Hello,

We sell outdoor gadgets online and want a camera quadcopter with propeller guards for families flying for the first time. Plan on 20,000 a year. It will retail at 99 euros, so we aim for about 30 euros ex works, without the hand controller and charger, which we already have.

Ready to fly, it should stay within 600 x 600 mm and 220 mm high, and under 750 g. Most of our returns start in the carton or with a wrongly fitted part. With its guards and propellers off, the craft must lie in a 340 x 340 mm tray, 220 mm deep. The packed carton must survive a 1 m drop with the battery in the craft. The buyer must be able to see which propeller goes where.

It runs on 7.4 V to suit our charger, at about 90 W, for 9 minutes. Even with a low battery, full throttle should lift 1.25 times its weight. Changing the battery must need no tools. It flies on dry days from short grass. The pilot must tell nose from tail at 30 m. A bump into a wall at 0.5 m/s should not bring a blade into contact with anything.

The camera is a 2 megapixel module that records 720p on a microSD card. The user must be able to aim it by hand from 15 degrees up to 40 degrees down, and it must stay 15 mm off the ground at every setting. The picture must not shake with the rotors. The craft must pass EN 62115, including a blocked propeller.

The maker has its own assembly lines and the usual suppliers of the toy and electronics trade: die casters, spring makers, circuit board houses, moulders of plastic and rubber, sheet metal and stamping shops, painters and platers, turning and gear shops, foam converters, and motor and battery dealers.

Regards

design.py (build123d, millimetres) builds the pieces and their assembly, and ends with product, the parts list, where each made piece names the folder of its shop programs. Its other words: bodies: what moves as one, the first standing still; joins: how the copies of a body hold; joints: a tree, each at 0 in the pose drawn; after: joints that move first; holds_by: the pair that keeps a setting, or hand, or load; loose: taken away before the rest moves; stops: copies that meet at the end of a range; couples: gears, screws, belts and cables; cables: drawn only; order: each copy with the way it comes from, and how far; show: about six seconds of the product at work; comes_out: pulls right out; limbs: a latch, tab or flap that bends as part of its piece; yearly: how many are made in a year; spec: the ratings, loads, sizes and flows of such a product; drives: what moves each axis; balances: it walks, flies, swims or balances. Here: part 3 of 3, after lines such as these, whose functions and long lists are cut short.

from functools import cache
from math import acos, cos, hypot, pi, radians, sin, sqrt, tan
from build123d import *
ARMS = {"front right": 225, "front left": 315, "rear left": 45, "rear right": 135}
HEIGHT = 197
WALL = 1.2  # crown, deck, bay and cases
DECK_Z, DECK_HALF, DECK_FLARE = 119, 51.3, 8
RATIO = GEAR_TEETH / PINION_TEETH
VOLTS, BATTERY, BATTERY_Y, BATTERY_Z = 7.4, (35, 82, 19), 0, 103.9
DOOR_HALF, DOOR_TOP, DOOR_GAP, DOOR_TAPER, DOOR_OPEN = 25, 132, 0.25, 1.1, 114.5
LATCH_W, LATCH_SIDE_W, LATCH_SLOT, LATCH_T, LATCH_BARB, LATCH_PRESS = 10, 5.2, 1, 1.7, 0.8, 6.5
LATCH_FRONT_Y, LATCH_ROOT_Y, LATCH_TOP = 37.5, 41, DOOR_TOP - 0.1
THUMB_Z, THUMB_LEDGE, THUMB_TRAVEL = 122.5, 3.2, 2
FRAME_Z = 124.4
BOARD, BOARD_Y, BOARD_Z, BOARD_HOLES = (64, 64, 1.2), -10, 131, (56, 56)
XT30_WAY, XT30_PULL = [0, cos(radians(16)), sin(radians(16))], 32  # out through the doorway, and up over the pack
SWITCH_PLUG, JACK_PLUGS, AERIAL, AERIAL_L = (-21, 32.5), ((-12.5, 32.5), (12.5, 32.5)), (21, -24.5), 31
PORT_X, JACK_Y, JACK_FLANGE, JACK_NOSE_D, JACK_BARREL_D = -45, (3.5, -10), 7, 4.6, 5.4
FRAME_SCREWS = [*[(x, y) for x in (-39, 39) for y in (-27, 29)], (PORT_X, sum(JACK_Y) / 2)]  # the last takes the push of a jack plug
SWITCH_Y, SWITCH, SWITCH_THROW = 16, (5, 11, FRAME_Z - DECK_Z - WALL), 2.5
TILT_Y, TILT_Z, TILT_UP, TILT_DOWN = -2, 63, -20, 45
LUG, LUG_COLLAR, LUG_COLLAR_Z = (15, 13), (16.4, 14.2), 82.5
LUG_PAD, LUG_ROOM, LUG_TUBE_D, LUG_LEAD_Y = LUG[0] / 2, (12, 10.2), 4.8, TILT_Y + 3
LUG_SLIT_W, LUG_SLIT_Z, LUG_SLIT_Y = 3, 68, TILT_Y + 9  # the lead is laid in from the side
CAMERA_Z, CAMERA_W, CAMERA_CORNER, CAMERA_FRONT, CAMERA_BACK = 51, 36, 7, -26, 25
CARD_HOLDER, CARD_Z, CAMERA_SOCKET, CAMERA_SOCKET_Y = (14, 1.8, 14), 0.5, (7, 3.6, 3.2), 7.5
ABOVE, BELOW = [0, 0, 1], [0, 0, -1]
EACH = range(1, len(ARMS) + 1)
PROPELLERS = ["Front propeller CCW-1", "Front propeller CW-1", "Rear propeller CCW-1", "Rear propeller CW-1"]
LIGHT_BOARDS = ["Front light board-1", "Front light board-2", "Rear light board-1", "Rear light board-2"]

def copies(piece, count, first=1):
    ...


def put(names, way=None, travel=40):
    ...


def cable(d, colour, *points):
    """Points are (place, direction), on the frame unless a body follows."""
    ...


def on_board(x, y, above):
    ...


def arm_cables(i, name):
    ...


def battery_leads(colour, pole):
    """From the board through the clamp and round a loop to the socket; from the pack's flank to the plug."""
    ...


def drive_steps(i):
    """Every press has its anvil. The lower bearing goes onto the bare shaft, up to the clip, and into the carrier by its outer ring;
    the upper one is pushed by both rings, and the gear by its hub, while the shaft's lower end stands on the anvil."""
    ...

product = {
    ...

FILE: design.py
    "limbs": [{"name": "latch", "of": "Battery door-1", "at": [0, LATCH_ROOT_Y, LATCH_TOP - LATCH_T / 2], "axis": [-1, 0, 0], "range": [0, LATCH_PRESS],
               "box": [[-(LATCH_W + LATCH_SLOT) / 2, LATCH_ROOT_Y + 0.5, THUMB_Z - 0.5], [(LATCH_W + LATCH_SLOT) / 2, 58, DOOR_TOP + 2]]}],
    "stops": [
        *[{"joint": "camera tilt", "at": at, "between": ["Camera top-1", "Camera hanger-1"]} for at in (TILT_UP, TILT_DOWN)],
        *[{"joint": "door", "at": at, "between": ["Battery door-1", stop]} for at, stop in ((0, "Lower shell-1"), (DOOR_OPEN, "Camera hanger-1"))],
        *[{"joint": "switch", "at": at, "between": ["Switch slider-1", "Power switch-1"]} for at in (0, SWITCH_THROW)],
    ],
    "couples": [{"follows": f"{name} motor", "drive": f"{name} rotor", "ratio": -RATIO, "between": [f"Pinion-{i}", f"Main gear-{i}"]} for i, name in zip(EACH, ARMS)],
    # The craft flies at about 690 g with its leads. A propeller lifts a quarter of that at about 4000 rpm and 0.033 N m; through gears of 93 % its motor takes 4.3 A at 5 V.
    "drives": [{"joint": f"{name} rotor", "by": [f"Motor-{i}", f"Motor armature-{i}"], "rated": 0.035, "peak": 0.055, "speed": 30900, "brake": False}
               for i, name in zip(EACH, ARMS)],
    "balances": True,
    # Rails: VBAT, 7.4 V from the pack through the XT30 pair, 12 A in hover and 30 A at most, 16 AWG. It ends at the master switches Q6 and Q7.
    #        VM1 and VM2, 15 A each, one for each side, live only while the power switch on J10 pulls the gates of Q6 and Q7 low: it cuts the drives.
    #        VSW, 7.4 V and 0.4 A from VM1 behind a resettable 1 A fuse: lights, accessory sockets and the regulator. 3V3, 60 mA: processor, gyro, radio.
    # Motors: 20 AWG pairs to the keyed sockets J2 to J5, each behind a 10 A fuse, on the low-side switches Q1 to Q4 (rated at a gate of 3 V).
    #         All four are wired alike; the board turns the sense of one diagonal round. The processor reads each current from a shunt through U5,
    #         holds it to 7.5 A, and stops all four if one stays there for 0.3 s at under half duty. Unchecked, a blocked motor would take 25 A.
    # Lights: 30 mA each, 28 AWG pairs from J6 to J9, blinked by Q5. Camera and spare socket: three cores from J11 and J12.
    # Gyro, accelerometer and radio lie on the flight board. In flight, low throttle or a lost signal cuts the motors.
    "cables": [
        *[lead for i, name in zip(EACH, ARMS) for lead in arm_cables(i, name)],
        *battery_leads("red", -1), *battery_leads("black", 1),
        *[cable(0.9, "red", ([PORT_X, SWITCH_Y + 2.5 * k, FRAME_Z + 3], ABOVE), ([-40, SWITCH_Y + 2 * k, 141.5], (1, 0, 0.7)),
                ([-28, SWITCH_Y + 4 + k, 145], (1, 0.4, 0)), (on_board(SWITCH_PLUG[0] + k, SWITCH_PLUG[1], 6), BELOW),
                (on_board(SWITCH_PLUG[0] + k, SWITCH_PLUG[1], 0), BELOW)) for k in (-1, 1)],
        *[cable(1.6, "yellow", ([PORT_X, y, DECK_Z + WALL + 11.5], ABOVE), ([-38, y, 145], (1, 0, 0.6)), ([x - 12, BOARD_Y + plug_y - 9, 151], (1, 0.8, 0)),
                (on_board(x, plug_y, 7), BELOW), (on_board(x, plug_y, 0), BELOW)) for y, (x, plug_y) in zip(JACK_Y, JACK_PLUGS)],
        cable(2.4, "white", ([PORT_X, JACK_Y[0], DECK_Z - 13], BELOW), ([-29, 6, 92], (1, 0, 0)), ([-10, 3, 92], (1, -0.2, 0)),
              ([0, LUG_LEAD_Y, 81], BELOW), ([0, TILT_Y + LUG[1] / 2, LUG_SLIT_Z + 4], (0, 0.8, -1)),
              ([0, CAMERA_SOCKET_Y + 1.5, TILT_Z], BELOW, "camera"), ([0, CAMERA_SOCKET_Y, CAMERA_Z - 0.4 + CAMERA_SOCKET[1]], BELOW, "camera")),
    ],
    # Leads are laid and plugged as their pieces go in; the battery lead is soldered to the loose board, and the camera's is slipped into the lug's slit.
    "order": [
        put("Lower shell-1"),
        put(copies("Light lens", 4), BELOW, 10), put(LIGHT_BOARDS, ABOVE, 15),
        *[step for i in EACH for step in drive_steps(i)],
        put(copies("Wire clip", 8), ABOVE, 15), put(copies("Light screw", 8), ABOVE, 15),
        put(["Power switch-1", "Switch slider-1"], ABOVE), put(copies("Accessory socket", 2), ABOVE),
        put("Board frame-1", ABOVE), put(copies("Frame screw", len(FRAME_SCREWS)), ABOVE),
        {"group": "board", "steps": [put("Flight board-1"), put("Aerial-1", ABOVE, 10)]}, put("@board", ABOVE), put(copies("Board screw", 4), ABOVE),
        put("Lead clamp-1", ABOVE), put(copies("Clamp screw", 2), ABOVE),
        put("Upper shell-1", ABOVE, 60), put(copies("Shell screw", 16), BELOW, 15), put("Badge-1", ABOVE, 10),
        put(copies("Pod cover", 4), ABOVE, 50), put(copies("Pod screw", 16), ABOVE, 25),
        put(copies("Motor cover", 4), BELOW, 30), put(copies("Cover screw", 8), BELOW, 30),
        put("Battery-1", [0, 1, 0], 110),
        {"group": "plugs", "steps": [put("Battery socket-1"), put("Battery plug-1", [1, 0, 0], 10)]}, put("@plugs", XT30_WAY, XT30_PULL),
        {"group": "door", "steps": [put("Battery door-1"), put("Door pad-1", [0, -1, 0], 25)]},
        put("@door", [0, 1, 0], 40), put("Hinge pin-1", [-1, 0, 0], 20), put("Hinge pin-2", [1, 0, 0], 20),
        {"group": "mount", "steps": [put("Mount plate-1"), put(copies("Damper", 4), BELOW, 12), put("Camera hanger-1", BELOW, 12)]},
        put("@mount", BELOW, 20), put(copies("Mount screw", 2), BELOW),
        {"group": "lens", "steps": [put("Bezel-1"), put("Lens ring-1", [0, -1, 0], 10), put("Camera module-1", [0, 1, 0], 25), put(copies("Sensor screw", 2), [0, 1, 0], 50)]},
        {"group": "camera", "steps": [put("Camera top-1"), put("Tilt nut-1", BELOW, 20), put("@lens", BELOW), put("Camera bottom-1", BELOW), put(copies("Case screw", 4), BELOW)]},
        put("@camera", BELOW, 32), put("Tilt screw-1", [1, 0, 0], 35), put("Camera plug-1", BELOW, 20),
        put(copies("Leg", 4), BELOW, 10), put(copies("Leg screw", 8), BELOW, 15), put(copies("Guard", 4), BELOW, 60), put(copies("Guard screw", 8), BELOW, 15),
        put(PROPELLERS, ABOVE, 25), *[put(copies(piece, 4), ABOVE, 15) for piece in ("Propeller washer", "Cap lock nut", "Spinner cap")],
    ],
    "show": [
        {"move": {f"{name} rotor": hand * 360 for name, hand in zip(ARMS, (1, -1, 1, -1))}, "seconds": 1.2},
        {"light": True, "seconds": 0.3},
        {"move": {**{f"{name} rotor": hand * 1800 for name, hand in zip(ARMS, (1, -1, 1, -1))}, "camera tilt": TILT_DOWN}, "seconds": 2.3, "steady": True},
        {"move": {**{f"{name} rotor": hand * 3240 for name, hand in zip(ARMS, (1, -1, 1, -1))}, "camera tilt": 0}, "seconds": 2.2, "steady": True},
    ],
    "spec": {"grams": 620, "size": [None, None, HEIGHT], "volts": VOLTS, "watts": 90, "run_hours": 0.15, "use": "toy, outdoor"},
}
